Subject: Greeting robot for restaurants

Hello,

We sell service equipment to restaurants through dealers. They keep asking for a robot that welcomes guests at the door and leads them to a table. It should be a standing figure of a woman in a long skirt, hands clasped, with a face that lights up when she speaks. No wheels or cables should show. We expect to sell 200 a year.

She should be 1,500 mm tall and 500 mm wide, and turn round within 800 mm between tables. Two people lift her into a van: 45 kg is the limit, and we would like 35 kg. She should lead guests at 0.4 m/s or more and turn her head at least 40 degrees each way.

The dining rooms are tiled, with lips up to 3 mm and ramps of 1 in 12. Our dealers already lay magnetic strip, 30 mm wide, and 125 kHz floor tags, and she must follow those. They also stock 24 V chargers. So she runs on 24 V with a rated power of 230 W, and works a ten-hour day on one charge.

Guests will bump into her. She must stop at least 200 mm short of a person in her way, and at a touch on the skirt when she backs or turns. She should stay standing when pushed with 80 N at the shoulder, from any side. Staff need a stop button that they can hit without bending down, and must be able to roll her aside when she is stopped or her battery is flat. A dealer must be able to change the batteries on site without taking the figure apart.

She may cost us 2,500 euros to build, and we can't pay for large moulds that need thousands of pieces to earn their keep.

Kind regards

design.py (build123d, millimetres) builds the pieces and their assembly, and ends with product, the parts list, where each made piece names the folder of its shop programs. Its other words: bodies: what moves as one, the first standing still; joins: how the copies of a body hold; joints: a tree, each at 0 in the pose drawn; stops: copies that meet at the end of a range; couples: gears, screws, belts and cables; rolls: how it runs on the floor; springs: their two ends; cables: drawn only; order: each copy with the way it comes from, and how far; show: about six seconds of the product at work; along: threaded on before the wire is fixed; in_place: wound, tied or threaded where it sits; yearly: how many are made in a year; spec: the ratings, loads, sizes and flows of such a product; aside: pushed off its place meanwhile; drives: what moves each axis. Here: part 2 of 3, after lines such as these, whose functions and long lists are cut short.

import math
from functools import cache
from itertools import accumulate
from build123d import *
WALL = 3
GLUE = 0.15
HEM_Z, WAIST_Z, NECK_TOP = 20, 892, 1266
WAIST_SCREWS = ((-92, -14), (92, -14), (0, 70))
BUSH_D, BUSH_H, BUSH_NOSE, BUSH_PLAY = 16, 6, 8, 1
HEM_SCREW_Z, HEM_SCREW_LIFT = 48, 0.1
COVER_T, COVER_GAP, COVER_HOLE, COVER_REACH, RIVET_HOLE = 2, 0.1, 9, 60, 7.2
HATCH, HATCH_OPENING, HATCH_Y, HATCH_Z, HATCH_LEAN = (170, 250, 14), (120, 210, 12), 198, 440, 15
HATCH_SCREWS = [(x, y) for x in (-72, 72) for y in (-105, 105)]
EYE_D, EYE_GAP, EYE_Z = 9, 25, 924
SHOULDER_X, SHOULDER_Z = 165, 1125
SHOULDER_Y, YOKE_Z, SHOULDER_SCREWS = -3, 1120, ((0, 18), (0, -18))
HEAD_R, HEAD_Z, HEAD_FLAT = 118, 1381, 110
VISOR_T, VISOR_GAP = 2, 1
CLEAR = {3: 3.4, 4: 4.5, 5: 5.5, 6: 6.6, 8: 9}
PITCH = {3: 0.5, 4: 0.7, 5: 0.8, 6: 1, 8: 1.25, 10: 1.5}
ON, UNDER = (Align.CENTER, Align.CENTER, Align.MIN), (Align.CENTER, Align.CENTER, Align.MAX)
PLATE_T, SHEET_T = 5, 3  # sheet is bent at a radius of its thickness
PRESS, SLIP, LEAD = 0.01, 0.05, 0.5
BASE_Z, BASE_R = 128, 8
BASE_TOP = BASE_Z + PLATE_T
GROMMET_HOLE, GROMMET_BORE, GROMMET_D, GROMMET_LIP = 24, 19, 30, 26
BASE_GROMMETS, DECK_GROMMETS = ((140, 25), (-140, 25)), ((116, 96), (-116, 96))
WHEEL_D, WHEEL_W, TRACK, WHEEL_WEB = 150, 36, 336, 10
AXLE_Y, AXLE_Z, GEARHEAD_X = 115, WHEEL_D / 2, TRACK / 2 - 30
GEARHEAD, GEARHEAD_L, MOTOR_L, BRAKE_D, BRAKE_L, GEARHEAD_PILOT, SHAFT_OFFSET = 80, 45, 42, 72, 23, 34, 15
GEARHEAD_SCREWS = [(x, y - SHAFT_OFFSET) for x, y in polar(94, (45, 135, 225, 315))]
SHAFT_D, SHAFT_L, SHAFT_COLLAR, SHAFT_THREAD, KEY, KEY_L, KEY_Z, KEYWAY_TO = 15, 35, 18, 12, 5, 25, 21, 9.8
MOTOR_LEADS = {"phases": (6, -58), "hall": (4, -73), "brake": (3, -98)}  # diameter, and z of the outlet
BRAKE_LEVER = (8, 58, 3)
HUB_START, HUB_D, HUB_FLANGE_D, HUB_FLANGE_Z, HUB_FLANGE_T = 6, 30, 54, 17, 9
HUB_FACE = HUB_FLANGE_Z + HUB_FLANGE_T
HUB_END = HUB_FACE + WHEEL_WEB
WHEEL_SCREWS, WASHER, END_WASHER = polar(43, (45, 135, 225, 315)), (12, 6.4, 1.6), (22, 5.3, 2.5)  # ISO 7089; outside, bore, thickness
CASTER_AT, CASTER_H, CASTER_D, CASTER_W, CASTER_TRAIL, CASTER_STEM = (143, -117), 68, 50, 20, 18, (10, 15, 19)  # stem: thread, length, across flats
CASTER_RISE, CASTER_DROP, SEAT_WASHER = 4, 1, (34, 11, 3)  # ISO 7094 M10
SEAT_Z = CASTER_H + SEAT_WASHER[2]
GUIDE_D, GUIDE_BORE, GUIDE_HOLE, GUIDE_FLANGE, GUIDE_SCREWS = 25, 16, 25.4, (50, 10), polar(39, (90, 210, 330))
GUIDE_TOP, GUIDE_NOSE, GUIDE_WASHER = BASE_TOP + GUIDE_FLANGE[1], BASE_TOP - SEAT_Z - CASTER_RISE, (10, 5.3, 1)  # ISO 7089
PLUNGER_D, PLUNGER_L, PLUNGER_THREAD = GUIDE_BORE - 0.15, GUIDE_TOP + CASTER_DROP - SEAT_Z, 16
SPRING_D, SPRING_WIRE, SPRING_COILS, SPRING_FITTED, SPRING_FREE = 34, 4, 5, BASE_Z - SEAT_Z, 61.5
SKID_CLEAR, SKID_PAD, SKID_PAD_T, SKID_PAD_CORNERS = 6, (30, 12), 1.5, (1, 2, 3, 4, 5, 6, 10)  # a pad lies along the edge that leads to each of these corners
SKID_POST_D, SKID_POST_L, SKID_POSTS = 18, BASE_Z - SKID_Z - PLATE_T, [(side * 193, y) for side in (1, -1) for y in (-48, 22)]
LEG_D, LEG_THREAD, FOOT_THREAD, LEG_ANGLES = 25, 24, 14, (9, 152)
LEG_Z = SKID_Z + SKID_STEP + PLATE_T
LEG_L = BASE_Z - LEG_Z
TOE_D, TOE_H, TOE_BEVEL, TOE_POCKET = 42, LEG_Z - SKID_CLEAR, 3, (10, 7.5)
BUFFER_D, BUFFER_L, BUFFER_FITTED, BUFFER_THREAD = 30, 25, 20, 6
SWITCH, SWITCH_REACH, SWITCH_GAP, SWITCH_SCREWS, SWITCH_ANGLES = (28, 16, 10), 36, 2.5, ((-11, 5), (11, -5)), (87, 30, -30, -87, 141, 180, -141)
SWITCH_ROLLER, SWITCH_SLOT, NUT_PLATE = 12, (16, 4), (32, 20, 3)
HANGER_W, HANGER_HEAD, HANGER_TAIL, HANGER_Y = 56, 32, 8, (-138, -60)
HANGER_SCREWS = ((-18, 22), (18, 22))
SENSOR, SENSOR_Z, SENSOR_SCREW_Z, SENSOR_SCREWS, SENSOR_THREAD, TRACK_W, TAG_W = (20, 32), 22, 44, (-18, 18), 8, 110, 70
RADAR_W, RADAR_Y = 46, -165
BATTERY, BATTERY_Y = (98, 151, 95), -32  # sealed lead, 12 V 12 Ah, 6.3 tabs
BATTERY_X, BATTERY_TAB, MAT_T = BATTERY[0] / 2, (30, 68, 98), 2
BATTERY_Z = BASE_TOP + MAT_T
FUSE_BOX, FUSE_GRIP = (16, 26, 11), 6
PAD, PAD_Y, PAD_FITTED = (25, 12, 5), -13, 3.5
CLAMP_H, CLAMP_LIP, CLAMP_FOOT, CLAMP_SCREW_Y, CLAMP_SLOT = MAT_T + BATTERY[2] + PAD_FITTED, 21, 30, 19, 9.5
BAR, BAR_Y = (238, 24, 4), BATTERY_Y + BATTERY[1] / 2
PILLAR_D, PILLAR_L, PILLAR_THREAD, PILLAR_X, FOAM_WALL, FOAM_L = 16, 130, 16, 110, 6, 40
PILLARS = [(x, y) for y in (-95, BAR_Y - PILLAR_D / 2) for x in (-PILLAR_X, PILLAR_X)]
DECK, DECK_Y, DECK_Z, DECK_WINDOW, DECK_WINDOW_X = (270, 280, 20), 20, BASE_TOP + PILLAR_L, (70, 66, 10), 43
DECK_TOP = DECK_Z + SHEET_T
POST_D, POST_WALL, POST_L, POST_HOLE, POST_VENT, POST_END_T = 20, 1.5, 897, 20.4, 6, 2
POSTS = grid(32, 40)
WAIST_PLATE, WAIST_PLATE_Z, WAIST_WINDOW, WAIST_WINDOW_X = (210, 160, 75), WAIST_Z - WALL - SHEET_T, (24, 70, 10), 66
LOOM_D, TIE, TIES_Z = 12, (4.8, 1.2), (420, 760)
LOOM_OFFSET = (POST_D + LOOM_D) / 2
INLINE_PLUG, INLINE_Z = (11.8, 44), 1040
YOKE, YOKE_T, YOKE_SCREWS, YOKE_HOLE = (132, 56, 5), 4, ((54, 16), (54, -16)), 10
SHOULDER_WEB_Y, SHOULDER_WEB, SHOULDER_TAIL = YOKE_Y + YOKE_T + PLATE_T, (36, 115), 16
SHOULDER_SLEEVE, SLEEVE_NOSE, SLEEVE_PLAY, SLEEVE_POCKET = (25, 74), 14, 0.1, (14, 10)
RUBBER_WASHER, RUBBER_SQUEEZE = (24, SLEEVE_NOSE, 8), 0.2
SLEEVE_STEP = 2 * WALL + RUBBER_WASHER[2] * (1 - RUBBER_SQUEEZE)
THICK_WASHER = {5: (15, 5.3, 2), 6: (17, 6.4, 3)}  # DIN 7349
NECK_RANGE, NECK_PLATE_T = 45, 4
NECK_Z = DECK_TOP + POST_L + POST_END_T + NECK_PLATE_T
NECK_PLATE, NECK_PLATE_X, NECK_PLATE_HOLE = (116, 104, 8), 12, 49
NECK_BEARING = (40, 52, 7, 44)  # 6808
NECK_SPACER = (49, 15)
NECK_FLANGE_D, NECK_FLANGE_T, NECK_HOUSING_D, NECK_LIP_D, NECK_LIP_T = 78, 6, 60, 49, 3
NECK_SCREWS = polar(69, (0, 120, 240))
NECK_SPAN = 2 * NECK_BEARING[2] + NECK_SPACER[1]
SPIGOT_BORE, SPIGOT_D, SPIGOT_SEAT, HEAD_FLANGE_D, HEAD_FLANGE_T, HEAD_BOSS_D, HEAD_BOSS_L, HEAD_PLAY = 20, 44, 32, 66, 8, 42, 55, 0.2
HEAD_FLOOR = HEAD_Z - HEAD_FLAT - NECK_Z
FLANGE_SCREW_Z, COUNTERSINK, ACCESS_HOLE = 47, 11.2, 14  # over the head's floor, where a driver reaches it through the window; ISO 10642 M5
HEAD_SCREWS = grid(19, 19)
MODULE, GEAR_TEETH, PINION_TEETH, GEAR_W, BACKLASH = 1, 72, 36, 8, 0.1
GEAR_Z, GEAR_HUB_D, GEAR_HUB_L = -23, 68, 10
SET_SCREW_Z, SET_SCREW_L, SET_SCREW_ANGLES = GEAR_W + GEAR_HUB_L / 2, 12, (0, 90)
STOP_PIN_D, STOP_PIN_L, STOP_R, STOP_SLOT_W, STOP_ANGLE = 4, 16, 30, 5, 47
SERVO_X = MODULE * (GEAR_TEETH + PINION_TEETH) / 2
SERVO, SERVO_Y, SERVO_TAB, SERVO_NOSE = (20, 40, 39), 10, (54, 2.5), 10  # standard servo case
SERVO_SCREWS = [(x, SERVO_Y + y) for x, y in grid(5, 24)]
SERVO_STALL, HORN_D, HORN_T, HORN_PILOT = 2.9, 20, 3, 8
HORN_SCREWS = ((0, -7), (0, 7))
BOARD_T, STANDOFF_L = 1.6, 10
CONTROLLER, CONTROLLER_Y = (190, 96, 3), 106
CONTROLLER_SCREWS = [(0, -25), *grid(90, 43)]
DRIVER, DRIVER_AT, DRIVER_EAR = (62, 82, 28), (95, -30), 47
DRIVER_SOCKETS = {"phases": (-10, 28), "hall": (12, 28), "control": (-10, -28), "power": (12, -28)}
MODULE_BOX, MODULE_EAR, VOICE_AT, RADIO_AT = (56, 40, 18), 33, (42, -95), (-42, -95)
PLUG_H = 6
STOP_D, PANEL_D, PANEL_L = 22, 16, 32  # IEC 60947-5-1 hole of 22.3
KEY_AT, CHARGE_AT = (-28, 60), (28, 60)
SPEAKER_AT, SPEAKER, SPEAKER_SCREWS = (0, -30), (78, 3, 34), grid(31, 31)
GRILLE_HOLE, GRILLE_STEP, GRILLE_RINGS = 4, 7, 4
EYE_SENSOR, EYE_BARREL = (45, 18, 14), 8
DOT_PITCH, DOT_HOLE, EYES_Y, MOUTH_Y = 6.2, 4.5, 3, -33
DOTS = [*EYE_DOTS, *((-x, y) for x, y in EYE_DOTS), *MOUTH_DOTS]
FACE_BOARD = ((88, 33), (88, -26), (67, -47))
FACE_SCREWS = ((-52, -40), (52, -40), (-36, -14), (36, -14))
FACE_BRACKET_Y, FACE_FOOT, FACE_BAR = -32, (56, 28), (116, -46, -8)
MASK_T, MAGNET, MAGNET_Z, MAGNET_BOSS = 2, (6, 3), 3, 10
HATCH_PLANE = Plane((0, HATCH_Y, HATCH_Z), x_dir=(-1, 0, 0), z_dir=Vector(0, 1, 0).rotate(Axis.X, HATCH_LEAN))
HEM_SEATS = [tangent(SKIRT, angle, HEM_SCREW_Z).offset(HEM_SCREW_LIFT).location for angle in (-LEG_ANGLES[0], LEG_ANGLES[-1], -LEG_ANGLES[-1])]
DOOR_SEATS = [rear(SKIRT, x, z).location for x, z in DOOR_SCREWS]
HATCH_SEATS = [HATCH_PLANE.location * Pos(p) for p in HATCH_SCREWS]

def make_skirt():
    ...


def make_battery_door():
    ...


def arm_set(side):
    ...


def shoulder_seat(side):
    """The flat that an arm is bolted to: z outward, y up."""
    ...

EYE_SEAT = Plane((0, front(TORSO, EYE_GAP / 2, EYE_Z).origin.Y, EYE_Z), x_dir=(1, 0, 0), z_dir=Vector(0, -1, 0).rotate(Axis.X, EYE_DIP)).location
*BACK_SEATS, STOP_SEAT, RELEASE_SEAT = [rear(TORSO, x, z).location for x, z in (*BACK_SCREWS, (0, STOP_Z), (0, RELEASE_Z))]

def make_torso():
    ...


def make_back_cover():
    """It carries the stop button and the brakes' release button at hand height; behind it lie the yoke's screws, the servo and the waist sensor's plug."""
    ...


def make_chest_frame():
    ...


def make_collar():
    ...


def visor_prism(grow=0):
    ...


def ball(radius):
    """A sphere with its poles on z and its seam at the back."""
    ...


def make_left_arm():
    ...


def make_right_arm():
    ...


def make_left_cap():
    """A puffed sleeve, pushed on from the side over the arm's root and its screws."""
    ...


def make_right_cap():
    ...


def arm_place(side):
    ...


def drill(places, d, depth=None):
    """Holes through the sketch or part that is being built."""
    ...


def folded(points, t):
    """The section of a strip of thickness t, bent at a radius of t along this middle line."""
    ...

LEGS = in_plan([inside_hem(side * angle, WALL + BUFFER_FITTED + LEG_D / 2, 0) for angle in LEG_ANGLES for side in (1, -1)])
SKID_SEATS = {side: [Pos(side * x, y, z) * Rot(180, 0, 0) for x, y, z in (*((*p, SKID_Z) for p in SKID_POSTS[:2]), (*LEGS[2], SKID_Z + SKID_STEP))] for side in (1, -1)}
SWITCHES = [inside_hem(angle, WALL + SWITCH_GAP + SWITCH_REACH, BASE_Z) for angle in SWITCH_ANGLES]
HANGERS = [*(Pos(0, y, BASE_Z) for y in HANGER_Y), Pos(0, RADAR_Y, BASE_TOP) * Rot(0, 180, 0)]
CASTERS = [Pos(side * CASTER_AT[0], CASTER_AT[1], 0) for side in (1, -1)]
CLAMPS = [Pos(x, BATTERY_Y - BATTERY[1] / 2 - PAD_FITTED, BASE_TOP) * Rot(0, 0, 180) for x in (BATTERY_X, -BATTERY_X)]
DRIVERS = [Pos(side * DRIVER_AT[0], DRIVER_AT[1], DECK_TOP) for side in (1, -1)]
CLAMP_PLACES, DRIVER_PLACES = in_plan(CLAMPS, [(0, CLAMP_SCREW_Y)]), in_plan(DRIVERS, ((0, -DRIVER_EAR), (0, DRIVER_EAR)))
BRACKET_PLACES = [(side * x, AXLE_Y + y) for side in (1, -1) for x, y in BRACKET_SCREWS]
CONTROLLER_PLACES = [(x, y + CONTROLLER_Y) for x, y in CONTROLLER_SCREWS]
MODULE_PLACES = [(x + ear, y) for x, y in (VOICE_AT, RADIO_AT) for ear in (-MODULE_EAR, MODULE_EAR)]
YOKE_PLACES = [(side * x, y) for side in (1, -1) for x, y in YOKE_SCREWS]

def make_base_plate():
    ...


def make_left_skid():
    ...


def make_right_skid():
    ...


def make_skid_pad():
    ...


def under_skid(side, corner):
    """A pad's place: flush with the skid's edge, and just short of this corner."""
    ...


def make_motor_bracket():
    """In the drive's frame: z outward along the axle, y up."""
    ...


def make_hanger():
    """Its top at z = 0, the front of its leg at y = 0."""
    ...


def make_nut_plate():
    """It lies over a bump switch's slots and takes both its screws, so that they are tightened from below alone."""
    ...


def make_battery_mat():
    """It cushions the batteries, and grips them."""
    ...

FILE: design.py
def make_battery_clamp():
    """The battery lies toward -y, against one pad on the upright and one under the lip; the slot sets the squeeze."""
    middle = SHEET_T / 2
    with BuildPart() as clamp:
        with BuildSketch(Plane.YZ):
            add(folded(((-CLAMP_LIP, CLAMP_H + middle), (middle, CLAMP_H + middle), (middle, middle), (CLAMP_FOOT, middle)), SHEET_T))
        extrude(amount=PAD[0] / 2, both=True)
        with BuildSketch(), Locations((0, CLAMP_SCREW_Y)):
            SlotOverall(CLAMP_SLOT, CLEAR[5], rotation=90)
        extrude(amount=SHEET_T, mode=Mode.SUBTRACT)
    return clamp.part


def make_battery_bar():
    """It is screwed to the rear pillars through the door, and presses the batteries into their clamps."""
    with BuildPart() as bar:
        with BuildSketch():
            RectangleRounded(*BAR)
            drill([(-PILLAR_X, 0), (PILLAR_X, 0)], CLEAR[5] + 1)
        extrude(amount=SHEET_T)
    return bar.part


def make_clamp_pad():
    with BuildPart() as pad:
        with BuildSketch():
            RectangleRounded(*PAD[:2], 2)
        extrude(amount=PAD[2])
    return pad.part


def make_deck():
    with BuildPart() as deck:
        with BuildSketch():
            with Locations((0, DECK_Y)):
                RectangleRounded(*DECK)
            with Locations((-DECK_WINDOW_X, CONTROLLER_Y), (DECK_WINDOW_X, CONTROLLER_Y)):
                RectangleRounded(*DECK_WINDOW, mode=Mode.SUBTRACT)
            drill(DECK_GROMMETS, GROMMET_HOLE)
            drill(PILLARS, CLEAR[8])
            drill(POSTS, POST_VENT)
            drill([*DRIVER_PLACES, *MODULE_PLACES, *CONTROLLER_PLACES], 3)
        extrude(amount=SHEET_T)
    return deck.part


def make_waist_plate():
    with BuildPart() as plate:
        with BuildSketch():
            RectangleRounded(*WAIST_PLATE)
            with Locations((-WAIST_WINDOW_X, 0), (WAIST_WINDOW_X, 0)):
                RectangleRounded(*WAIST_WINDOW, mode=Mode.SUBTRACT)
            drill([(0, 0)], GROMMET_HOLE)
            drill(POSTS, POST_HOLE)
            drill(WAIST_SCREWS, 4)
        extrude(amount=SHEET_T)
    return plate.part


def make_neck_plate():
    """The ends of the curved slot are the head's hard stops."""
    with BuildPart() as plate:
        with BuildSketch():
            with Locations((NECK_PLATE_X, 0)):
                RectangleRounded(*NECK_PLATE)
            with Locations((SERVO_X, SERVO_Y)):
                RectangleRounded(SERVO[0] + 1, SERVO[1] + 1, 1, mode=Mode.SUBTRACT)
            SlotArc(Edge.make_circle(STOP_R, start_angle=180 - STOP_ANGLE, end_angle=180 + STOP_ANGLE), STOP_SLOT_W, mode=Mode.SUBTRACT)
            drill([(0, 0)], NECK_PLATE_HOLE)
            drill(POSTS, CLEAR[6])
            drill(NECK_SCREWS, 4)
            drill([(SERVO_X + x, y) for x, y in SERVO_SCREWS], 3)
        extrude(amount=NECK_PLATE_T)
    return plate.part


def make_yoke():
    with BuildPart() as yoke:
        with BuildSketch():
            RectangleRounded(*YOKE)
            drill(YOKE_PLACES, 6)
        extrude(amount=YOKE_T)
    return yoke.part


def shoulder_line():
    """The middle line of a shoulder plate: its web behind the yoke, a leg at 45 degrees, and its flat in the shoulder; z runs forward."""
    (start, knee), middle = SHOULDER_WEB, PLATE_T / 2
    flat = SHOULDER_X - WALL - middle
    return (start, middle), (knee, middle), (flat, middle + flat - knee), (flat, SHOULDER_WEB_Y - SHOULDER_Y + SHOULDER_TAIL)


SLEEVE_SEATS = [Pos(SHOULDER_X - WALL, y, SHOULDER_WEB_Y - SHOULDER_Y) * Rot(0, 90, 0) for _, y in SHOULDER_SCREWS]


def make_shoulder_plate():
    with BuildPart() as plate:
        with BuildSketch(Plane.XZ):
            add(folded(shoulder_line(), PLATE_T))
        extrude(amount=YOKE[1] / 2, both=True)
        drill(YOKE_SCREWS, YOKE_HOLE, PLATE_T)
        drill(SLEEVE_SEATS, 8, PLATE_T)
    return plate.part


def make_hatch():
    with BuildPart() as hatch:
        with BuildSketch():
            RectangleRounded(*HATCH)
            drill(HATCH_SCREWS, COVER_HOLE)
            drill([KEY_AT], STOP_D + 0.3)
            drill([CHARGE_AT], PANEL_D + 0.3)
            with Locations(SPEAKER_AT):
                drill(SPEAKER_SCREWS, CLEAR[4])
                drill([(0, 0)], GRILLE_HOLE)
                for k in range(1, GRILLE_RINGS + 1):
                    with PolarLocations(k * GRILLE_STEP, 6 * k):
                        Circle(GRILLE_HOLE / 2, mode=Mode.SUBTRACT)
        extrude(amount=COVER_T)
    return hatch.part


def make_face_bracket():
    """About the head's centre; its foot is the nut for the head's flange."""
    floor, y = WALL - HEAD_FLAT, FACE_BRACKET_Y + SHEET_T / 2
    upright = Plane.XZ.offset(-FACE_BRACKET_Y)
    with BuildPart() as bracket:
        with BuildSketch(Plane.YZ):
            add(folded(((FACE_FOOT[1], floor + SHEET_T / 2), (y, floor + SHEET_T / 2), (y, FACE_BAR[2])), SHEET_T))
        extrude(amount=FACE_FOOT[0] / 2, both=True)
        with BuildSketch(upright), Locations((0, (FACE_BAR[1] + FACE_BAR[2]) / 2)):
            RectangleRounded(FACE_BAR[0], FACE_BAR[2] - FACE_BAR[1], 5)
        extrude(amount=-SHEET_T)
        drill([(0, 0, floor)], HEAD_BOSS_D + HEAD_PLAY, SHEET_T)
        drill([(x, y, floor) for x, y in HEAD_SCREWS], 4, SHEET_T)
        drill([upright.location * Pos(0, FLANGE_SCREW_Z - HEAD_FLAT)], ACCESS_HOLE, SHEET_T)
        drill([upright.location * Pos(p) for p in FACE_SCREWS], 3, SHEET_T)
    return bracket.part


def face_outline():
    with BuildSketch() as blank:
        Polygon(*FACE_BOARD[::-1], *((-x, y) for x, y in FACE_BOARD), align=None)
        fillet(blank.vertices(), 3)
    return blank.sketch


def make_face_board():
    with BuildPart() as board:
        with BuildSketch():
            add(face_outline())
            drill(FACE_SCREWS, 3.2)
        extrude(amount=BOARD_T)
    return board.part


def make_face_mask():
    """About the head's centre: a black tray that hides all but the dots, and carries the visor on its rim.
    Its magnets cling to the heads of the board's screws; a suction cup on the visor draws both off."""
    floor = FACE_BRACKET_Y - STANDOFF_L - BOARD_T
    with BuildPart() as mask:
        add(visor_prism())
        add(ball(HEAD_R - VISOR_T - GLUE), mode=Mode.INTERSECT)
        split(bisect_by=Plane.XZ.offset(-floor))
        add(Pos(0, floor - MASK_T, 0) * visor_prism(-WALL), mode=Mode.SUBTRACT)
        with Locations(Plane.XZ.offset(-floor)):
            drill(DOTS, DOT_HOLE, MASK_T)
            with Locations(*FACE_SCREWS):
                Cylinder(MAGNET_BOSS / 2, MAGNET_Z + MAGNET[1] + MASK_T, align=ON)
                Cylinder(MAGNET[0] / 2 + GLUE, MAGNET_Z + MAGNET[1] + GLUE, align=ON, mode=Mode.SUBTRACT)
    return mask.part


def make_controller():
    with BuildPart() as board:
        with BuildSketch():
            RectangleRounded(*CONTROLLER)
            drill(CONTROLLER_SCREWS, 3.2)
        extrude(amount=BOARD_T)
    return board.part


# ---------------------------------------------------------------- turned and sawn pieces
def lathe_section(*corners):
    """Half a section from corners (diameter, z), or (diameter, z, chamfer)."""
    points = [Vector(c[0] / 2, c[1]) for c in corners]
    cut = []
    for k, (corner, p) in enumerate(zip(corners, points)):
        cut += [p + (q - p).normalized() * corner[2] for q in (points[k - 1], points[(k + 1) % len(points)])] if len(corner) > 2 else [p]
    return Plane.XZ * Face(Wire.make_polygon(cut))


def make_hub():
    with BuildPart() as hub:
        revolve(lathe_section((SHAFT_D, HUB_START, LEAD), (HUB_D, HUB_START, LEAD), (HUB_D, HUB_FLANGE_Z), (HUB_FLANGE_D, HUB_FLANGE_Z, LEAD), (HUB_FLANGE_D, HUB_FACE, LEAD),
                              (HUB_D - SLIP, HUB_FACE), (HUB_D - SLIP, HUB_END, LEAD), (SHAFT_D, HUB_END)), Axis.Z)
        Box(KEYWAY_TO, KEY, HUB_END, align=(Align.MIN, Align.CENTER, Align.MIN), mode=Mode.SUBTRACT)
        drill([(x, y, HUB_FACE) for x, y in WHEEL_SCREWS], 6, HUB_FLANGE_T)
    return hub.part


def make_neck_housing():
    bore = NECK_BEARING[1]
    with BuildPart() as housing:
        revolve(lathe_section((bore, 0, LEAD), (NECK_FLANGE_D, 0, LEAD), (NECK_FLANGE_D, NECK_FLANGE_T, LEAD), (NECK_HOUSING_D, NECK_FLANGE_T),
                              (NECK_HOUSING_D, NECK_SPAN + NECK_LIP_T, LEAD), (NECK_LIP_D, NECK_SPAN + NECK_LIP_T), (NECK_LIP_D, NECK_SPAN), (bore, NECK_SPAN)), Axis.Z)
        drill(NECK_SCREWS, CLEAR[4], NECK_FLANGE_T)
    return housing.part


def make_bearing_spacer():
    outside, (bore, length) = NECK_BEARING[1] - 2 * SLIP, NECK_SPACER
    with BuildPart() as spacer:
        revolve(lathe_section((bore, 0), (outside, 0, 0.3), (outside, length), (bore, length)), Axis.Z)
    return spacer.part


FLANGE_SEAT = Pos(0, -HEAD_BOSS_D / 2 + HEAD_PLAY / 2, FLANGE_SCREW_Z) * Rot(90, 0, 0)


def make_spigot():
    seat, journal, top = NECK_BEARING[0] - SLIP, NECK_BEARING[0] + PRESS, SPIGOT_SEAT - SLIP
    under, end = HEAD_FLOOR - HEAD_FLANGE_T, HEAD_FLOOR + HEAD_BOSS_L
    with BuildPart() as spigot:
        revolve(lathe_section((SPIGOT_BORE, GEAR_Z, LEAD), (seat, GEAR_Z, LEAD), (seat, 0), (journal, 1), (journal, NECK_SPAN), (SPIGOT_D, NECK_SPAN), (SPIGOT_D, under, LEAD),
                              (top, under), (top, end, 2 * LEAD), (SPIGOT_BORE, end, LEAD)), Axis.Z)
        drill([Pos(0, 0, HEAD_FLOOR) * FLANGE_SEAT], 5, HEAD_BOSS_D / 2)
    return spigot.part


def make_head_flange():
    """The head's floor lies on z = 0. One countersunk screw clocks it on the spigot."""
    boss = HEAD_BOSS_D - HEAD_PLAY
    with BuildPart() as flange:
        revolve(lathe_section((SPIGOT_SEAT, -HEAD_FLANGE_T, LEAD), (HEAD_FLANGE_D, -HEAD_FLANGE_T, LEAD), (HEAD_FLANGE_D, 0, LEAD), (boss, 0), (boss, HEAD_BOSS_L, 2 * LEAD),
                              (SPIGOT_SEAT, HEAD_BOSS_L)), Axis.Z)
        drill(HEAD_SCREWS, CLEAR[4], HEAD_FLANGE_T)
        with Locations(FLANGE_SEAT):
            CounterSinkHole(CLEAR[5] / 2, COUNTERSINK / 2, HEAD_BOSS_D / 2, 90)
    return flange.part


def make_shoulder_sleeve():
    """Its nose stands on the shoulder plate, so that the screw's pull goes through metal alone; its step squeezes the rubber washer."""
    (d, length), (pocket, depth) = SHOULDER_SLEEVE, SLEEVE_POCKET
    body, nose = d - SLEEVE_PLAY, SLEEVE_NOSE - SLEEVE_PLAY
    with BuildPart() as sleeve:
        revolve(lathe_section((CLEAR[8], 0), (nose, 0, LEAD), (nose, SLEEVE_STEP), (body, SLEEVE_STEP, LEAD), (body, length, LEAD), (pocket, length), (pocket, length - depth),
                              (CLEAR[8], length - depth)), Axis.Z)
    return sleeve.part


def make_waist_bush():
    """It holds the skirt on the waist plate, and its head is a pilot for the torso. The skirt's top lies on z = 0."""
    with BuildPart() as bush:
        revolve(lathe_section((CLEAR[4], -WALL), (BUSH_NOSE, -WALL, LEAD), (BUSH_NOSE, 0), (BUSH_D, 0), (BUSH_D, BUSH_H), (CLEAR[4], BUSH_H)), Axis.Z)
    return bush.part


def strut(d, length):
    """It hangs under the base plate by an M8, and takes an M5 in its foot."""
    with BuildPart() as rod:
        revolve(lathe_section((0, 0), (d, 0, LEAD), (d, length, LEAD), (0, length)), Axis.Z)
        for z, size, core, depth in ((length, 8, 6.8, LEG_THREAD), (0, 5, 4.2, FOOT_THREAD)):
            drill([(0, 0, z)], size, depth)
            drill([(0, 0, z)], core, depth + 4)
    return rod.part


def make_leg():
    return strut(LEG_D, LEG_L)


def make_skid_post():
    return strut(SKID_POST_D, SKID_POST_L)


def make_toe():
    """Its bevel rides up a ramp's foot, and the hem passes over its sloping top."""
    pocket, depth = TOE_POCKET
    with BuildPart() as toe:
        revolve(lathe_section((pocket, 0), (TOE_D, 0, TOE_BEVEL), (TOE_D, 2 * TOE_BEVEL), (LEG_D, TOE_H), (CLEAR[5], TOE_H), (CLEAR[5], depth), (pocket, depth)), Axis.Z)
    return toe.part


def make_caster_guide():
    """Its flange lies on z = 0. Its nose pilots the spring and ends the caster's rise; its top ends the drop."""
    flange, t = GUIDE_FLANGE
    with BuildPart() as guide:
        revolve(lathe_section((GUIDE_BORE, -GUIDE_NOSE, LEAD), (GUIDE_D, -GUIDE_NOSE, LEAD), (GUIDE_D, 0), (flange, 0, LEAD), (flange, t, LEAD), (GUIDE_BORE, t)), Axis.Z)
        drill([(x, y, t) for x, y in GUIDE_SCREWS], CLEAR[5], t)
    return guide.part

def make_plunger():
    with BuildPart() as plunger:
        revolve(lathe_section((0, 0), (PLUNGER_D, 0, LEAD), (PLUNGER_D, PLUNGER_L, LEAD), (0, PLUNGER_L)), Axis.Z)
        for z, size in ((0, CASTER_STEM[0]), (PLUNGER_L, 5)):
            drill([(0, 0, z)], size, PLUNGER_THREAD)
            drill([(0, 0, z)], size - PITCH[size], PLUNGER_THREAD + 5)
    return plunger.part


def involute_gear(teeth):
    """20 degree teeth, a gap on +x."""
    pitch_r = MODULE * teeth / 2
    base_r, root_r, tip_r = pitch_r * math.cos(math.radians(20)), pitch_r - 1.25 * MODULE, pitch_r + MODULE
    involute = lambda r: math.tan(a := math.acos(min(base_r / r, 1))) - a
    half = lambda r: (math.pi * MODULE / 2 - BACKLASH) / (2 * pitch_r) + involute(pitch_r) - involute(r)
    at = lambda k, r, side: (r * math.cos(a := 2 * math.pi * (k + 0.5) / teeth + side * half(r)), r * math.sin(a))
    edges = []
    for k in range(teeth):
        edges += [Edge.make_three_point_arc(*(at(k, r, -1) for r in (root_r, pitch_r, tip_r))), Edge.make_line(at(k, tip_r, -1), at(k, tip_r, 1)),
                  Edge.make_three_point_arc(*(at(k, r, 1) for r in (tip_r, pitch_r, root_r))), Edge.make_line(at(k, root_r, 1), at(k + 1, root_r, -1))]
    return Face(Wire(edges))


def make_neck_gear():
    hub_top = GEAR_W + GEAR_HUB_L
    with BuildPart() as gear:
        extrude(involute_gear(GEAR_TEETH), GEAR_W)
        revolve(lathe_section((0, GEAR_W), (GEAR_HUB_D, GEAR_W), (GEAR_HUB_D, hub_top, LEAD), (SPIGOT_D, hub_top), (SPIGOT_D, -GEAR_Z), (0, -GEAR_Z)), Axis.Z)
        with Locations((0, 0, -GEAR_Z)):
            CounterSinkHole(NECK_BEARING[0] / 2, NECK_BEARING[0] / 2 + LEAD, counter_sink_angle=90)
        drill([(-STOP_R, 0, hub_top)], STOP_PIN_D, hub_top)
        drill([Rot(0, 0, a) * Pos(GEAR_HUB_D / 2, 0, SET_SCREW_Z) * Rot(0, 90, 0) for a in SET_SCREW_ANGLES], 5, GEAR_HUB_D / 4)
    return gear.part


def make_pinion():
    with BuildPart() as pinion:
        extrude(involute_gear(PINION_TEETH), GEAR_W)
        drill([(0, 0)], HORN_PILOT, GEAR_W)
        drill(HORN_SCREWS, CLEAR[3], GEAR_W)
    return pinion.part


def make_pillar():
    with BuildPart() as pillar:
        revolve(lathe_section((0, 0), (PILLAR_D, 0, LEAD), (PILLAR_D, PILLAR_L, LEAD), (0, PILLAR_L)), Axis.Z)
        drill([(0, 0, 0), (0, 0, PILLAR_L)], 8, PILLAR_THREAD)
        drill([(0, 0, 0), (0, 0, PILLAR_L)], 6.8, PILLAR_THREAD + 4)
        drill([Pos(0, 0, PILLAR_L / 2) * Rot(90, 0, 0)], 5, PILLAR_D)
    return pillar.part


def tube(d, bore, length):
    with BuildPart() as piece:
        with BuildSketch():
            Circle(d / 2)
            Circle(bore / 2, mode=Mode.SUBTRACT)
        extrude(amount=length)
    return piece.part


def make_post():
    return tube(POST_D, POST_D - 2 * POST_WALL, POST_L)


def make_caster_spring():
    return tube(SPRING_D, SPRING_D - 2 * SPRING_WIRE, SPRING_FITTED)


# ---------------------------------------------------------------- bought units
def make_gearmotor():
    """Gearhead, motor, and a spring brake that 24 V lifts. The brake's own hand lever is reached through the battery door; it is drawn as one with the case"""
    with BuildPart() as case:
        with BuildSketch(), Locations((0, -SHAFT_OFFSET)):
            RectangleRounded(GEARHEAD, GEARHEAD, 6)
        extrude(amount=-GEARHEAD_L)
        Cylinder(GEARHEAD_PILOT / 2, 2, align=ON)
        with Locations((0, -SHAFT_OFFSET, -GEARHEAD_L)):
            Cylinder(GEARHEAD / 2 - 1, MOTOR_L, align=UNDER)
            Cylinder(BRAKE_D / 2, MOTOR_L + BRAKE_L, align=UNDER)
        chamfer(case.edges().group_by(Axis.Z)[0], 3)
        with Locations((0, -SHAFT_OFFSET, 4 - GEARHEAD_L - MOTOR_L - BRAKE_L)):
            Box(*BRAKE_LEVER, align=(Align.CENTER, Align.MIN, Align.MIN))
        with Locations(*[Pos(-GEARHEAD / 2, -SHAFT_OFFSET, z) * Rot(0, 90, 0) for _, z in MOTOR_LEADS.values()]):
            Cylinder(5, 2 * PLUG_H)
        drill(GEARHEAD_SCREWS, 5, 14)
        drill([(0, 0)], SHAFT_COLLAR + SLIP, 20)
        drill([(0, 0, -12)], 26.2, 8)
    return case.part


def make_output_shaft():
    with BuildPart() as shaft:
        revolve(lathe_section((0, -19.9), (26, -19.9), (26, -4.1), (SHAFT_COLLAR, -4.1), (SHAFT_COLLAR, HUB_START), (SHAFT_D - 0.02, HUB_START),
                              (SHAFT_D - 0.02, SHAFT_L, LEAD), (0, SHAFT_L)), Axis.Z)
        add(make_key(), mode=Mode.SUBTRACT)
        drill([(0, 0, SHAFT_L)], 5, SHAFT_THREAD)
    return shaft.part


def make_key():
    with BuildPart() as key:
        with BuildSketch(Plane.YZ.offset(SHAFT_D / 2 - 3)), Locations((0, KEY_Z)):
            SlotOverall(KEY_L, KEY, rotation=90)
        extrude(amount=KEY)
    return key.part


def make_inner_ring(bore, outside, width, shoulder):
    return tube(shoulder, bore, width)


def make_outer_ring(bore, outside, width, shoulder):
    seal = outside - (outside - shoulder) / 2.4
    with BuildPart() as bearing:
        revolve(lathe_section((shoulder + 0.6, 0.3), (seal, 0.3), (seal, 0), (outside, 0), (outside, width), (seal, width), (seal, width - 0.3), (shoulder + 0.6, width - 0.3)), Axis.Z)
    return bearing.part


def make_wheel():
    z0 = (TRACK - WHEEL_W) / 2 - GEARHEAD_X
    z1 = z0 + WHEEL_W
    with BuildPart() as wheel:
        revolve(lathe_section((HUB_D, HUB_FACE, LEAD), (104, HUB_FACE), (110, z0), (WHEEL_D, z0), (WHEEL_D, z1), (110, z1), (100, HUB_END), (HUB_D, HUB_END)), Axis.Z)
        fillet(wheel.edges().filter_by(GeomType.CIRCLE).sort_by(SortBy.RADIUS)[-2:], 6)
        drill([(x, y, HUB_END) for x, y in WHEEL_SCREWS], CLEAR[6], WHEEL_WEB)
    return wheel.part


def make_caster_stem():
    """A caster stands on z = 0, with its swivel on the z axis and its wheel trailing toward +y."""
    size, length, across = CASTER_STEM
    with BuildPart() as stem:
        revolve(lathe_section((0, CASTER_H + length), (size, CASTER_H + length, 1),
                              *[(d, CASTER_H - drop) for d, drop in ((size, 5), (36, 5), (36, 8), (10, 8), (10, 13.1), (16, 13.1), (16, 16), (0, 16))]), Axis.Z)
        with BuildSketch(Plane.XY.offset(CASTER_H)):
            RegularPolygon(across / 2, 6, major_radius=False)
        extrude(amount=-5)
    return stem.part


def make_caster_fork():
    axle = Plane.YZ.offset(CASTER_W / 2 + 0.5)
    with BuildPart() as fork:
        with BuildSketch(axle):
            Polygon((-13, CASTER_H - 12), (CASTER_TRAIL - 7, CASTER_D / 2 - 6), (CASTER_TRAIL + 7, CASTER_D / 2 - 6), (CASTER_TRAIL + 7, CASTER_D / 2 + 7), (13, CASTER_H - 12), align=None)
        extrude(amount=2.5)
        mirror(about=Plane.YZ)
        revolve(lathe_section((10.1, CASTER_H - 13), (38, CASTER_H - 13), (38, CASTER_H - 8.1, 2), (10.1, CASTER_H - 8.1)), Axis.Z)
        with Locations((0, CASTER_TRAIL, CASTER_D / 2)):
            Cylinder(3, CASTER_W + 10, rotation=(0, 90, 0))
    return fork.part


def make_caster_wheel():
    with BuildPart() as wheel:
        with Locations((0, CASTER_TRAIL, CASTER_D / 2)):
            Cylinder(CASTER_D / 2, CASTER_W, rotation=(0, 90, 0))
            fillet(wheel.edges().filter_by(GeomType.CIRCLE), 5)
            Cylinder(3.05, CASTER_W, rotation=(0, 90, 0), mode=Mode.SUBTRACT)
    return wheel.part


def make_battery():
    x, y, z = BATTERY_TAB
    with BuildPart() as battery:
        Box(*BATTERY, align=ON)
        fillet(battery.edges().filter_by(Axis.Z) + battery.edges().group_by(Axis.Z)[-1], 3)
        with Locations((-x, y - 10, BATTERY[2]), (x, y - 10, BATTERY[2])):
            Box(8, 6, z - BATTERY[2] + 1, align=ON)
            with Locations((0, 5, z - BATTERY[2])):
                Box(6.3, 10, 0.8)
    return battery.part


def cased_unit(size, ears, sockets):
    """A box with two screw ears and plugs on top."""
    with BuildPart() as unit:
        Box(*size, align=ON)
        chamfer(unit.edges().group_by(Axis.Z)[-1], 1.5)
        with BuildSketch():
            SlotCenterPoint((0, 0), ears[0], 12)
            drill(ears, CLEAR[3])
        extrude(amount=SHEET_T)
        with Locations(*[(x, y, size[2]) for x, y in sockets]):
            Box(16, 9, PLUG_H, align=ON)
    return unit.part


def make_driver():
    return cased_unit(DRIVER, ((0, DRIVER_EAR), (0, -DRIVER_EAR)), DRIVER_SOCKETS.values())


def make_voice_module():
    return cased_unit(MODULE_BOX, ((MODULE_EAR, 0), (-MODULE_EAR, 0)), ((-16, 10), (16, 10)))


def make_radio():
    return cased_unit(MODULE_BOX, ((MODULE_EAR, 0), (-MODULE_EAR, 0)), ((0, 10),))


def sensor_bar(width):
    """Its back lies on y = 0, against a hanger."""
    with BuildPart() as bar:
        Box(width, *SENSOR, align=(Align.CENTER, Align.MAX, Align.MIN))
        chamfer(bar.edges().filter_by(Axis.X), 1.5)
        with Locations(Pos(width / 2 - 8, -SENSOR[0] / 2, SENSOR[1])):
            Cylinder(4, PLUG_H, align=ON)
        drill([Pos(x, 0, SENSOR_SCREW_Z - SENSOR_Z) * Rot(90, 0, 0) for x in SENSOR_SCREWS], 4, SENSOR_THREAD)
    return bar.part


def make_track_sensor():
    return sensor_bar(TRACK_W)


def make_tag_reader():
    return sensor_bar(TAG_W)


def make_radar():
    return sensor_bar(RADAR_W)


def make_bump_switch():
    """A microswitch that hangs flat under z = 0, its roller lever toward +y."""
    width, depth, t = SWITCH
    with BuildPart() as switch:
        with BuildSketch():
            RectangleRounded(width, depth, 2)
            drill(SWITCH_SCREWS, 3.1)
        extrude(amount=-t)
        with BuildSketch(Plane.XY.offset(-t / 2)):
            Polygon((-13, depth / 2 - 1), (-12, depth / 2 - 1), (SWITCH_ROLLER, SWITCH_REACH - 3), (SWITCH_ROLLER - 1, SWITCH_REACH - 3), align=None)
            with Locations((SWITCH_ROLLER, SWITCH_REACH - 2.5)):
                Circle(2.5)
            Rectangle(8, depth / 2 + PLUG_H, align=(Align.CENTER, Align.MAX))
        extrude(amount=2.5, both=True)
    return switch.part


def make_buffer():
    """At its free length; its base lies on z = 0, its tip toward -z."""
    with BuildPart() as buffer:
        revolve(lathe_section((0, -BUFFER_L), (BUFFER_D, -BUFFER_L, 3), (BUFFER_D, 0, LEAD), (0, 0)), Axis.Z)
        drill([(0, 0)], 5, BUFFER_THREAD)
    return buffer.part


RIVET_THREAD = (-5, -11)


def make_rivet_nut():
    """As it is set in a shell, whose outside is z = 0."""
    shank, bulge, (start, end) = RIVET_HOLE - 0.2, -WALL - 0.2, RIVET_THREAD
    with BuildPart() as nut:
        revolve(lathe_section((5.4, 0.5), (8, 0.5), (8, 0), (shank, 0), (shank, bulge), (10.5, bulge, 0.3), (10.5, start, 0.3), (shank, start), (shank, end, LEAD), (5, end),
                              (5, start), (5.4, start)), Axis.Z)
    return nut.part


def make_waist_sensor():
    """Emitter and receiver look out along +z."""
    with BuildPart() as sensor:
        with Locations((0, 0, -EYE_BARREL)):
            Box(*EYE_SENSOR, align=UNDER)
        with GridLocations(EYE_GAP, 0, 2, 1):
            Cylinder(EYE_D / 2 - 0.1, EYE_BARREL, align=UNDER)
    return sensor.part


def make_servo():
    """Upside down: its tabs lie on z = 0, its shaft points down."""
    with BuildPart() as servo:
        with Locations((0, SERVO_Y, -SERVO_NOSE)):
            Box(*SERVO, align=ON)
        fillet(servo.edges().filter_by(Axis.Z), 1.5)
        with BuildSketch():
            with Locations((0, SERVO_Y)):
                Rectangle(SERVO[0] - 1, SERVO_TAB[0])
            drill(SERVO_SCREWS, 4)
        extrude(amount=SERVO_TAB[1])
        drill([(0, 0, -SERVO_NOSE)], 6, 8)
    return servo.part


HORN_Z = GEAR_Z + GEAR_W


def make_horn():
    top = -SERVO_NOSE + 7.9
    with BuildPart() as horn:
        revolve(lathe_section((0, HORN_Z - 2), (HORN_PILOT - SLIP, HORN_Z - 2), (HORN_PILOT - SLIP, HORN_Z), (HORN_D, HORN_Z), (HORN_D, HORN_Z + HORN_T),
                              (5.9, HORN_Z + HORN_T), (5.9, top), (0, top)), Axis.Z)
        drill([(x, y, HORN_Z) for x, y in HORN_SCREWS], 3, HORN_T)
    return horn.part


def panel_unit(d, *front_corners):
    """A threaded barrel that goes in from the front, with two tabs behind. The panel's face is z = 0."""
    with BuildPart() as unit:
        revolve(lathe_section((0, -PANEL_L), (d - 2, -PANEL_L), (d - 2, -12), (d, -12), (d, 0), *front_corners), Axis.Z)
        with Locations((-4, 0, -PANEL_L), (4, 0, -PANEL_L)):
            Box(0.8, 4.8, PLUG_H, align=UNDER)
    return unit.part


def make_stop_button():
    return panel_unit(STOP_D, (29, 0), (29, 9, 1), (20, 9), (20, 16), (40, 16), (40, 23), (30, 28), (0, 30))


def make_release_button():
    return panel_unit(PANEL_D, (19, 0), (19, 2, LEAD), (13, 2), (13, 4, LEAD), (0, 4))


def make_key_switch():
    with BuildPart() as switch:
        add(panel_unit(STOP_D, (28, 0), (28, 4, 1), (0, 4)))
        with Locations((0, 0, 4)):
            Box(1.8, 8, 6, mode=Mode.SUBTRACT)
    return switch.part


def make_fuse_holder():
    """It is pushed on the battery's plus tab, whose tip lies at the origin, and covers it; its sprung contact pinches the tab."""
    with BuildPart() as holder:
        with Locations((0, -FUSE_GRIP, BATTERY[2] - BATTERY_TAB[2] + 0.2)):
            Box(*FUSE_BOX, align=(Align.CENTER, Align.MIN, Align.MIN))
        chamfer(holder.edges().filter_by(Axis.Y), 1)
        Box(6.3, FUSE_GRIP, 0.75, align=(Align.CENTER, Align.MAX, Align.CENTER), mode=Mode.SUBTRACT)
    return holder.part


def make_charge_socket():
    return panel_unit(PANEL_D, (19, 0), (19, 2), (15, 2), (15, 7), (12.5, 7), (12.5, -3), (0, -3))


def make_speaker():
    """Its rim lies on z = 0, its magnet toward -z."""
    size, rim, depth = SPEAKER
    with BuildPart() as speaker:
        with BuildSketch():
            RectangleRounded(size, size, 8)
            drill(SPEAKER_SCREWS, CLEAR[4])
        extrude(amount=-rim)
        revolve(lathe_section((0, -rim), (70, -rim), (44, -20), (50, -20), (50, -depth, 1), (0, -depth)), Axis.Z)
        revolve(lathe_section((0, 0), (66, 0), (22, -12), (0, -9)), Axis.Z, mode=Mode.SUBTRACT)
    return speaker.part


def make_grommet(t):
    with BuildPart() as grommet:
        revolve(lathe_section((GROMMET_BORE, -2), (GROMMET_LIP, -2, 1), (GROMMET_LIP, 0), (GROMMET_HOLE, 0), (GROMMET_HOLE, t), (GROMMET_D, t), (GROMMET_D, t + 2, 1),
                              (GROMMET_BORE, t + 2)), Axis.Z)
    return grommet.part


def make_tube_insert():
    spigot = POST_D - 2 * POST_WALL - 0.3
    with BuildPart() as insert:
        revolve(lathe_section((6, POST_END_T), (POST_D, POST_END_T), (POST_D, 0), (spigot, 0), (spigot, -13, 1), (6, -13)), Axis.Z)
    return insert.part


def make_cable_tie():
    """Round a post on the z axis, and round the leads or the plug beside it toward -x."""
    width, t = TIE
    with BuildPart() as tie:
        for grow, mode in ((t, Mode.ADD), (SLIP, Mode.SUBTRACT)):
            with BuildSketch():
                Circle(POST_D / 2 + grow)
                with Locations((-LOOM_OFFSET, 0)):
                    Circle(LOOM_D / 2 + grow)
                Rectangle(LOOM_OFFSET, LOOM_D + 2 * grow, align=(Align.MAX, Align.CENTER))
            extrude(amount=width, mode=mode)
        with Locations((POST_D / 2 + t / 2, 0)):
            Box(5, 6, width, align=(Align.MIN, Align.CENTER, Align.MIN))
    return tie.part


def make_inline_plug():
    with BuildPart() as plug:
        Cylinder(INLINE_PLUG[0] / 2, INLINE_PLUG[1])
        chamfer(plug.edges().filter_by(GeomType.CIRCLE), 2.5)
    return plug.part


def make_standoff():
    with BuildPart() as standoff:
        with BuildSketch():
            RegularPolygon(2.75, 6, major_radius=False)
        extrude(amount=STANDOFF_L)
        Cylinder(1.5, 5, align=UNDER)
        drill([(0, 0, STANDOFF_L)], 3, 7)
    return standoff.part


def make_nut(d, across, height):
    with BuildPart() as nut:
        with BuildSketch():
            RegularPolygon(across / 2, 6, major_radius=False)
            Circle(d / 2, mode=Mode.SUBTRACT)
        extrude(amount=height)
    return nut.part


def make_lock_nut(d, across, height):
    with BuildPart() as nut:
        add(make_nut(d, across, height))
        revolve(lathe_section((d, height), (0.94 * across, height), (0.8 * across, height + 1.8), (d, height + 1.8)), Axis.Z)
    return nut.part


HEADS = {"ISO4762": {3: (5.5, 3, 2.5), 4: (7, 4, 3), 5: (8.5, 5, 4), 6: (10, 6, 5), 8: (13, 8, 6)}, "ISO7380": {4: (7.6, 2.2, 2.5), 5: (9.5, 2.75, 3), 6: (10.5, 3.3, 4)},
         "ISO7045": {3: (5.6, 2.4, 1.5)}, "ISO10642": {5: (COUNTERSINK, 3.1, 3)}}  # head diameter, height, socket


@cache
def make_screw(standard, d, length):
    across, height, socket = HEADS[standard][d]
    head, top = {"ISO4762": ([(d, 0), (across, 0), (across, height, 0.1 * d)], height), "ISO10642": ([(d, -height), (across, 0)], 0)}.get(
        standard, ([(d, 0), (across, 0), (across, 0.3 * height), (0.85 * across, 0.7 * height), (0.55 * across, height)], height))
    with BuildPart() as screw:
        revolve(lathe_section((0, -length), (d, -length, 0.1 * d), *head, (0, top)), Axis.Z)
        with BuildSketch(Plane.XY.offset(top)):
            RegularPolygon(socket / 2, 6, major_radius=False)
        extrude(amount=-0.55 * height, mode=Mode.SUBTRACT)
    return screw.part


def make_pin(d, length, align):
    with BuildPart() as pin:
        Cylinder(d / 2, length, align=align)
        chamfer(pin.edges().filter_by(GeomType.CIRCLE), 0.4)
    return pin.part


# ---------------------------------------------------------------- assembly
FLIP = Rot(180, 0, 0)
DRIVES = [Plane((side * GEARHEAD_X, AXLE_Y, AXLE_Z), x_dir=(0, side, 0), z_dir=(side, 0, 0)).location for side in (1, -1)]
SENSORS = [*(Pos(0, y, SENSOR_Z) for y in HANGER_Y), Pos(0, RADAR_Y, BASE_TOP + BASE_Z - 2 * SENSOR_SCREW_Z + SENSOR_Z)]
BAR_AT = Plane((0, BAR_Y, BASE_TOP + PILLAR_L / 2), x_dir=(1, 0, 0), z_dir=(0, 1, 0)).location
INNER_TAB, OUTER_TAB, TAB_Y, TAB_Z = BATTERY_X - BATTERY_TAB[0], BATTERY_X + BATTERY_TAB[0], BATTERY_Y + BATTERY_TAB[1], BATTERY_Z + BATTERY_TAB[2]
SHOULDER_PLATES = [Plane((0, SHOULDER_WEB_Y, YOKE_Z), x_dir=(side, 0, 0), z_dir=(0, -1, 0)).location for side in (1, -1)]
LOOM, INLINE_AT = (POSTS[3][0] - LOOM_OFFSET, POSTS[3][1]), (POSTS[2][0] + LOOM_OFFSET, POSTS[2][1])
NECK, HEAD, SERVO_AT = Pos(0, 0, NECK_Z), Pos(0, 0, HEAD_Z), Pos(SERVO_X, 0, NECK_Z)
FLANGE = NECK * Pos(0, 0, HEAD_FLOOR)
MESH = Rot(0, 0, 180 / PINION_TEETH)
FACE = HEAD * Plane.XZ.offset(STANDOFF_L - FACE_BRACKET_Y).location
HATCH_IN, HATCH_OUT = HATCH_PLANE.location, HATCH_PLANE.offset(COVER_T).location
*FORMED_FACES, STOP, RELEASE = [seat * Pos(0, 0, 2 * COVER_GAP + COVER_T) for seat in (*DOOR_SEATS, *BACK_SEATS, STOP_SEAT, RELEASE_SEAT)]
COVER_FACES = [seat * Pos(0, 0, COVER_T) for seat in HATCH_SEATS] + FORMED_FACES
EYES = EYE_SEAT * Pos(0, 0, -WALL / 2)
CONTROLLER_Z = DECK_TOP + STANDOFF_L


def spread(frames, places, z=0, turn=Rot()):
    return [frame * Pos(x, y, z) * turn for frame in frames for x, y in places]


HERE, MIDDLE = [Pos()], [(0, 0)]
SHOULDERS = [shoulder_seat(side) for side in (1, -1)]
# Each kind of screw: standard, diameter, length and places. Those in metal without a lock nut go in with medium threadlocker, which no join names
SCREWS = {
    "Gearhead screw": ("ISO4762", 5, 16, spread(DRIVES, GEARHEAD_SCREWS, PLATE_T)),
    "Hub screw": ("ISO4762", 5, 12, spread(DRIVES, MIDDLE, HUB_END + END_WASHER[2])),
    "Wheel screw": ("ISO4762", 6, 20, spread(DRIVES, WHEEL_SCREWS, HUB_END + WASHER[2])),
    "Bracket screw": ("ISO4762", 5, 10, spread(HERE, BRACKET_PLACES, BASE_Z - PLATE_T, FLIP)),
    "Hanger screw": ("ISO4762", 5, 8, spread(HANGERS, HANGER_SCREWS, -SHEET_T, FLIP)),
    "Guide screw": ("ISO4762", 5, 16, spread(CASTERS, GUIDE_SCREWS, GUIDE_TOP + GUIDE_WASHER[2])),
    "Plunger screw": ("ISO4762", 5, 12, spread(CASTERS, MIDDLE, SEAT_Z + PLUNGER_L + END_WASHER[2])),
    "Leg screw": ("ISO4762", 8, 25, spread(HERE, LEGS + SKID_POSTS, BASE_TOP)),
    "Skid screw": ("ISO10642", 5, 16, SKID_SEATS[1] + SKID_SEATS[-1]),
    "Toe screw": ("ISO4762", 5, 16, spread(HERE, LEGS[:2], SKID_CLEAR + TOE_POCKET[1], FLIP)),
    "Sensor screw": ("ISO4762", 4, 10, spread(SENSORS, [(x, SHEET_T) for x in SENSOR_SCREWS], SENSOR_SCREW_Z - SENSOR_Z, Rot(-90, 0, 0))),
    "Switch screw": ("ISO4762", 3, 20, spread(SWITCHES, SWITCH_SCREWS, -SWITCH[2], FLIP)),
    "Clamp screw": ("ISO4762", 5, 8, spread(HERE, CLAMP_PLACES, BASE_TOP + SHEET_T)),
    "Bar screw": ("ISO4762", 5, 16, spread([BAR_AT], ((-PILLAR_X, 0), (PILLAR_X, 0)), SHEET_T)),
    "Pillar screw": ("ISO4762", 8, 16, spread(HERE, PILLARS, BASE_Z, FLIP) + spread(HERE, PILLARS, DECK_TOP)),
    "Unit screw": ("ISO4762", 3, 6, spread(HERE, DRIVER_PLACES + MODULE_PLACES, DECK_TOP + SHEET_T)),
    "Board screw": ("ISO7045", 3, 6, spread(HERE, CONTROLLER_PLACES, CONTROLLER_Z + BOARD_T)),
    "Face screw": ("ISO4762", 3, 6, spread([FACE], FACE_SCREWS, BOARD_T)),
    "Post screw": ("ISO4762", 6, 16, spread([NECK], POSTS)),
    "Neck screw": ("ISO4762", 4, 10, spread([NECK], NECK_SCREWS, NECK_FLANGE_T)),
    "Servo screw": ("ISO7045", 3, 6, spread([SERVO_AT], SERVO_SCREWS, SERVO_TAB[1])),
    "Pinion screw": ("ISO4762", 3, 12, spread([SERVO_AT * MESH], HORN_SCREWS, GEAR_Z, FLIP)),
    "Head screw": ("ISO4762", 4, 16, spread([FLANGE], HEAD_SCREWS, -HEAD_FLANGE_T, FLIP)),
    "Flange screw": ("ISO10642", 5, 10, [FLANGE * FLANGE_SEAT]),
    "Hem screw": ("ISO7380", 5, 8, HEM_SEATS),
    "Waist screw": ("ISO4762", 4, 16, spread(HERE, WAIST_SCREWS, WAIST_Z + BUSH_H)),
    "Shoulder screw": ("ISO4762", 8, 70, spread(SHOULDERS, SHOULDER_SCREWS, SHOULDER_SLEEVE[1] - SLEEVE_POCKET[1] - WALL)),
    "Yoke screw": ("ISO4762", 6, 12, spread(SHOULDER_PLATES, YOKE_SCREWS, -THICK_WASHER[6][2], FLIP)),
    "Cover screw": ("ISO7380", 5, 16, spread(COVER_FACES, MIDDLE, THICK_WASHER[5][2])),
    "Speaker screw": ("ISO7380", 4, 12, spread([HATCH_OUT * Pos(SPEAKER_AT)], SPEAKER_SCREWS)),
}


def placed(piece, places):
    return [place * piece for place in places]


def screws(name):
    standard, d, length, places = SCREWS[name]
    return placed(make_screw(standard, d, length), places)


if __name__ == "__main__":
    neck_bearings = [NECK * Pos(0, 0, z) for z in (NECK_SPAN - NECK_BEARING[2], 0)]
    set_screws = [NECK * Rot(0, 0, a) * Pos(NECK_BEARING[0] / 2 + SET_SCREW_L, 0, GEAR_Z + SET_SCREW_Z) * Rot(0, 90, 0) for a in SET_SCREW_ANGLES]
    assembly = Compound(children=[
        Pos(0, 0, BASE_Z) * make_base_plate(),  # Base plate-1
        *placed(make_motor_bracket(), DRIVES),  # Motor bracket
        *placed(make_gearmotor(), DRIVES),  # Gearmotor
        *placed(make_output_shaft(), DRIVES),  # Output shaft
        *placed(make_key(), DRIVES),  # Key
        *placed(make_hub(), DRIVES),  # Hub
        *placed(tube(*END_WASHER), spread(DRIVES, MIDDLE, HUB_END) + spread(CASTERS, MIDDLE, SEAT_Z + PLUNGER_L)),  # End washer
        *placed(make_wheel(), DRIVES),  # Wheel
        *placed(tube(*WASHER), spread(DRIVES, WHEEL_SCREWS, HUB_END)),  # Wheel washer
        *placed(make_caster_stem(), CASTERS),  # Caster stem
        *placed(make_caster_fork(), CASTERS),  # Caster fork
        *placed(make_caster_wheel(), CASTERS),  # Caster wheel
        *placed(tube(*SEAT_WASHER), spread(CASTERS, MIDDLE, CASTER_H)),  # Seat washer
        *placed(make_plunger(), spread(CASTERS, MIDDLE, SEAT_Z)),  # Plunger
        *placed(make_caster_spring(), spread(CASTERS, MIDDLE, SEAT_Z)),  # Caster spring
        *placed(make_caster_guide(), spread(CASTERS, MIDDLE, BASE_TOP)),  # Caster guide
        *placed(tube(*GUIDE_WASHER), spread(CASTERS, GUIDE_SCREWS, GUIDE_TOP)),  # Guide washer
        *placed(make_leg(), spread(HERE, LEGS, LEG_Z)),  # Leg
        *placed(make_toe(), spread(HERE, LEGS[:2], SKID_CLEAR)),  # Toe
        *placed(make_skid_post(), spread(HERE, SKID_POSTS, BASE_Z - SKID_POST_L)),  # Skid post
        Pos() * make_left_skid(),  # Left skid-1
        Pos() * make_right_skid(),  # Right skid-1
        *placed(make_skid_pad(), [under_skid(side, corner) for side in (1, -1) for corner in SKID_PAD_CORNERS]),  # Skid pad
        *placed(make_hanger(), HANGERS),  # Hanger
        SENSORS[0] * make_track_sensor(),  # Track sensor-1
        SENSORS[1] * make_tag_reader(),  # Tag reader-1
        SENSORS[2] * make_radar(),  # Radar sensor-1
        *placed(make_bump_switch(), SWITCHES),  # Bump switch
        *placed(make_nut_plate(), spread(SWITCHES, MIDDLE, PLATE_T)),  # Nut plate
        Pos(0, BATTERY_Y, BASE_TOP) * make_battery_mat(),  # Battery mat-1
        *placed(make_battery(), spread(HERE, ((BATTERY_X, BATTERY_Y), (-BATTERY_X, BATTERY_Y)), BATTERY_Z)),  # Battery
        Pos(OUTER_TAB, TAB_Y, TAB_Z) * make_fuse_holder(),  # Fuse holder-1
        *placed(make_battery_clamp(), CLAMPS),  # Battery clamp
        BAR_AT * make_battery_bar(),  # Battery bar-1
        *placed(make_clamp_pad(), spread(CLAMPS, [(0, PAD_Y)], CLAMP_H - PAD[2]) + spread(CLAMPS, MIDDLE, PILLAR_L / 2, Rot(90, 0, 0))),  # Clamp pad

        *placed(make_pillar(), spread(HERE, PILLARS, BASE_TOP)),  # Pillar
        *placed(tube(PILLAR_D + 2 * FOAM_WALL, PILLAR_D + 2 * SLIP, FOAM_L), spread(HERE, PILLARS, BATTERY_Z)),  # Foam sleeve
        *placed(make_grommet(PLATE_T), spread(HERE, BASE_GROMMETS, BASE_Z)),  # Base grommet
        Pos(0, 0, DECK_Z) * make_deck(),  # Deck-1
        *placed(make_post(), spread(HERE, POSTS, DECK_TOP)),  # Post
        Pos(0, 0, WAIST_PLATE_Z) * make_waist_plate(),  # Waist plate-1
        SHOULDER_PLATES[0] * Pos(0, 0, PLATE_T) * make_yoke(),  # Yoke-1
        *placed(make_tube_insert(), spread(HERE, POSTS, DECK_TOP + POST_L)),  # Tube insert
        *placed(make_grommet(SHEET_T), [*spread(HERE, DECK_GROMMETS, DECK_Z), Pos(0, 0, WAIST_PLATE_Z)]),  # Grommet
        *placed(make_cable_tie(), [*(Pos(*POSTS[3], z) for z in TIES_Z), Pos(*POSTS[2], INLINE_Z) * Rot(0, 0, 180)]),  # Cable tie
        Pos(*INLINE_AT, INLINE_Z) * make_inline_plug(),  # Inline plug-1
        *placed(make_driver(), DRIVERS),  # Motor driver
        Pos(*VOICE_AT, DECK_TOP) * make_voice_module(),  # Voice module-1
        Pos(*RADIO_AT, DECK_TOP) * make_radio(),  # Radio receiver-1
        *placed(make_standoff(), spread(HERE, CONTROLLER_PLACES, DECK_TOP) + spread([FACE], FACE_SCREWS, -STANDOFF_L)),  # Standoff
        Pos(0, CONTROLLER_Y, CONTROLLER_Z) * make_controller(),  # Controller board-1
        NECK * Pos(0, 0, -NECK_PLATE_T) * make_neck_plate(),  # Neck plate-1
        NECK * make_neck_housing(),  # Neck housing-1
        *placed(make_outer_ring(*NECK_BEARING), neck_bearings),  # Neck bearing outer
        *placed(make_inner_ring(*NECK_BEARING), neck_bearings),  # Neck bearing inner
        NECK * Pos(0, 0, NECK_BEARING[2]) * make_bearing_spacer(),  # Bearing spacer-1
        NECK * make_spigot(),  # Spigot-1
        NECK * Pos(0, 0, GEAR_Z) * make_neck_gear(),  # Neck gear-1
        *placed(make_pin(5, SET_SCREW_L, UNDER), set_screws),  # Set screw
        NECK * Pos(-STOP_R, 0, -STOP_PIN_L - 1) * make_pin(STOP_PIN_D, STOP_PIN_L, ON),  # Stop pin-1
        SERVO_AT * make_servo(),  # Servo-1
        SERVO_AT * MESH * make_horn(),  # Servo horn-1
        SERVO_AT * MESH * Pos(0, 0, GEAR_Z) * make_pinion(),  # Pinion-1
        Pos() * make_skirt(),  # Skirt-1
        *placed(make_buffer(), spread(HEM_SEATS, MIDDLE, -HEM_SCREW_LIFT - WALL)),  # Hem buffer
        *placed(make_waist_bush(), spread(HERE, WAIST_SCREWS, WAIST_Z)),  # Waist bush
        *placed(make_rivet_nut(), HATCH_SEATS + DOOR_SEATS + BACK_SEATS),  # Rivet nut
        HATCH_IN * make_hatch(),  # Hatch-1
        STOP * make_stop_button(),  # Stop button-1
        RELEASE * make_release_button(),  # Release button-1
        HATCH_OUT * Pos(KEY_AT) * make_key_switch(),  # Key switch-1
        HATCH_OUT * Pos(CHARGE_AT) * make_charge_socket(),  # Charge socket-1
        *placed(make_nut(STOP_D, 27, 4), [STOP_SEAT * Pos(0, 0, -4 - COVER_GAP), HATCH_IN * Pos(*KEY_AT, -4)]),  # Button nut
        *placed(make_nut(PANEL_D, 19, 3), [RELEASE_SEAT * Pos(0, 0, -3 - COVER_GAP), HATCH_IN * Pos(*CHARGE_AT, -3)]),  # Panel nut
        HATCH_IN * Pos(SPEAKER_AT) * make_speaker(),  # Speaker-1
        *placed(make_lock_nut(4, 7, 3.2), spread([HATCH_IN * Pos(SPEAKER_AT)], SPEAKER_SCREWS, -SPEAKER[1], FLIP)),  # Speaker nut
        Pos() * make_battery_door(),  # Battery door-1
        *placed(tube(*THICK_WASHER[5]), COVER_FACES),  # Cover washer
        Pos() * make_torso(),  # Torso-1
        Pos() * make_back_cover(),  # Back cover-1
        Pos() * make_chest_frame(),  # Chest frame-1
        Pos() * make_collar(),  # Collar-1
        EYES * make_waist_sensor(),  # Waist sensor-1
        *placed(make_shoulder_plate(), SHOULDER_PLATES),  # Shoulder plate
        *placed(tube(*THICK_WASHER[6]), spread(SHOULDER_PLATES, YOKE_SCREWS, -THICK_WASHER[6][2])),  # Yoke washer
        *placed(make_shoulder_sleeve(), spread(SHOULDERS, SHOULDER_SCREWS, -WALL)),  # Shoulder sleeve
        *placed(tube(*RUBBER_WASHER), spread(SHOULDERS, SHOULDER_SCREWS, WALL)),  # Rubber washer
        arm_place(1) * make_left_arm(),  # Left arm-1
        arm_place(-1) * make_right_arm(),  # Right arm-1
        arm_set(1) * make_left_cap(),  # Left shoulder cap-1
        arm_set(-1) * make_right_cap(),  # Right shoulder cap-1
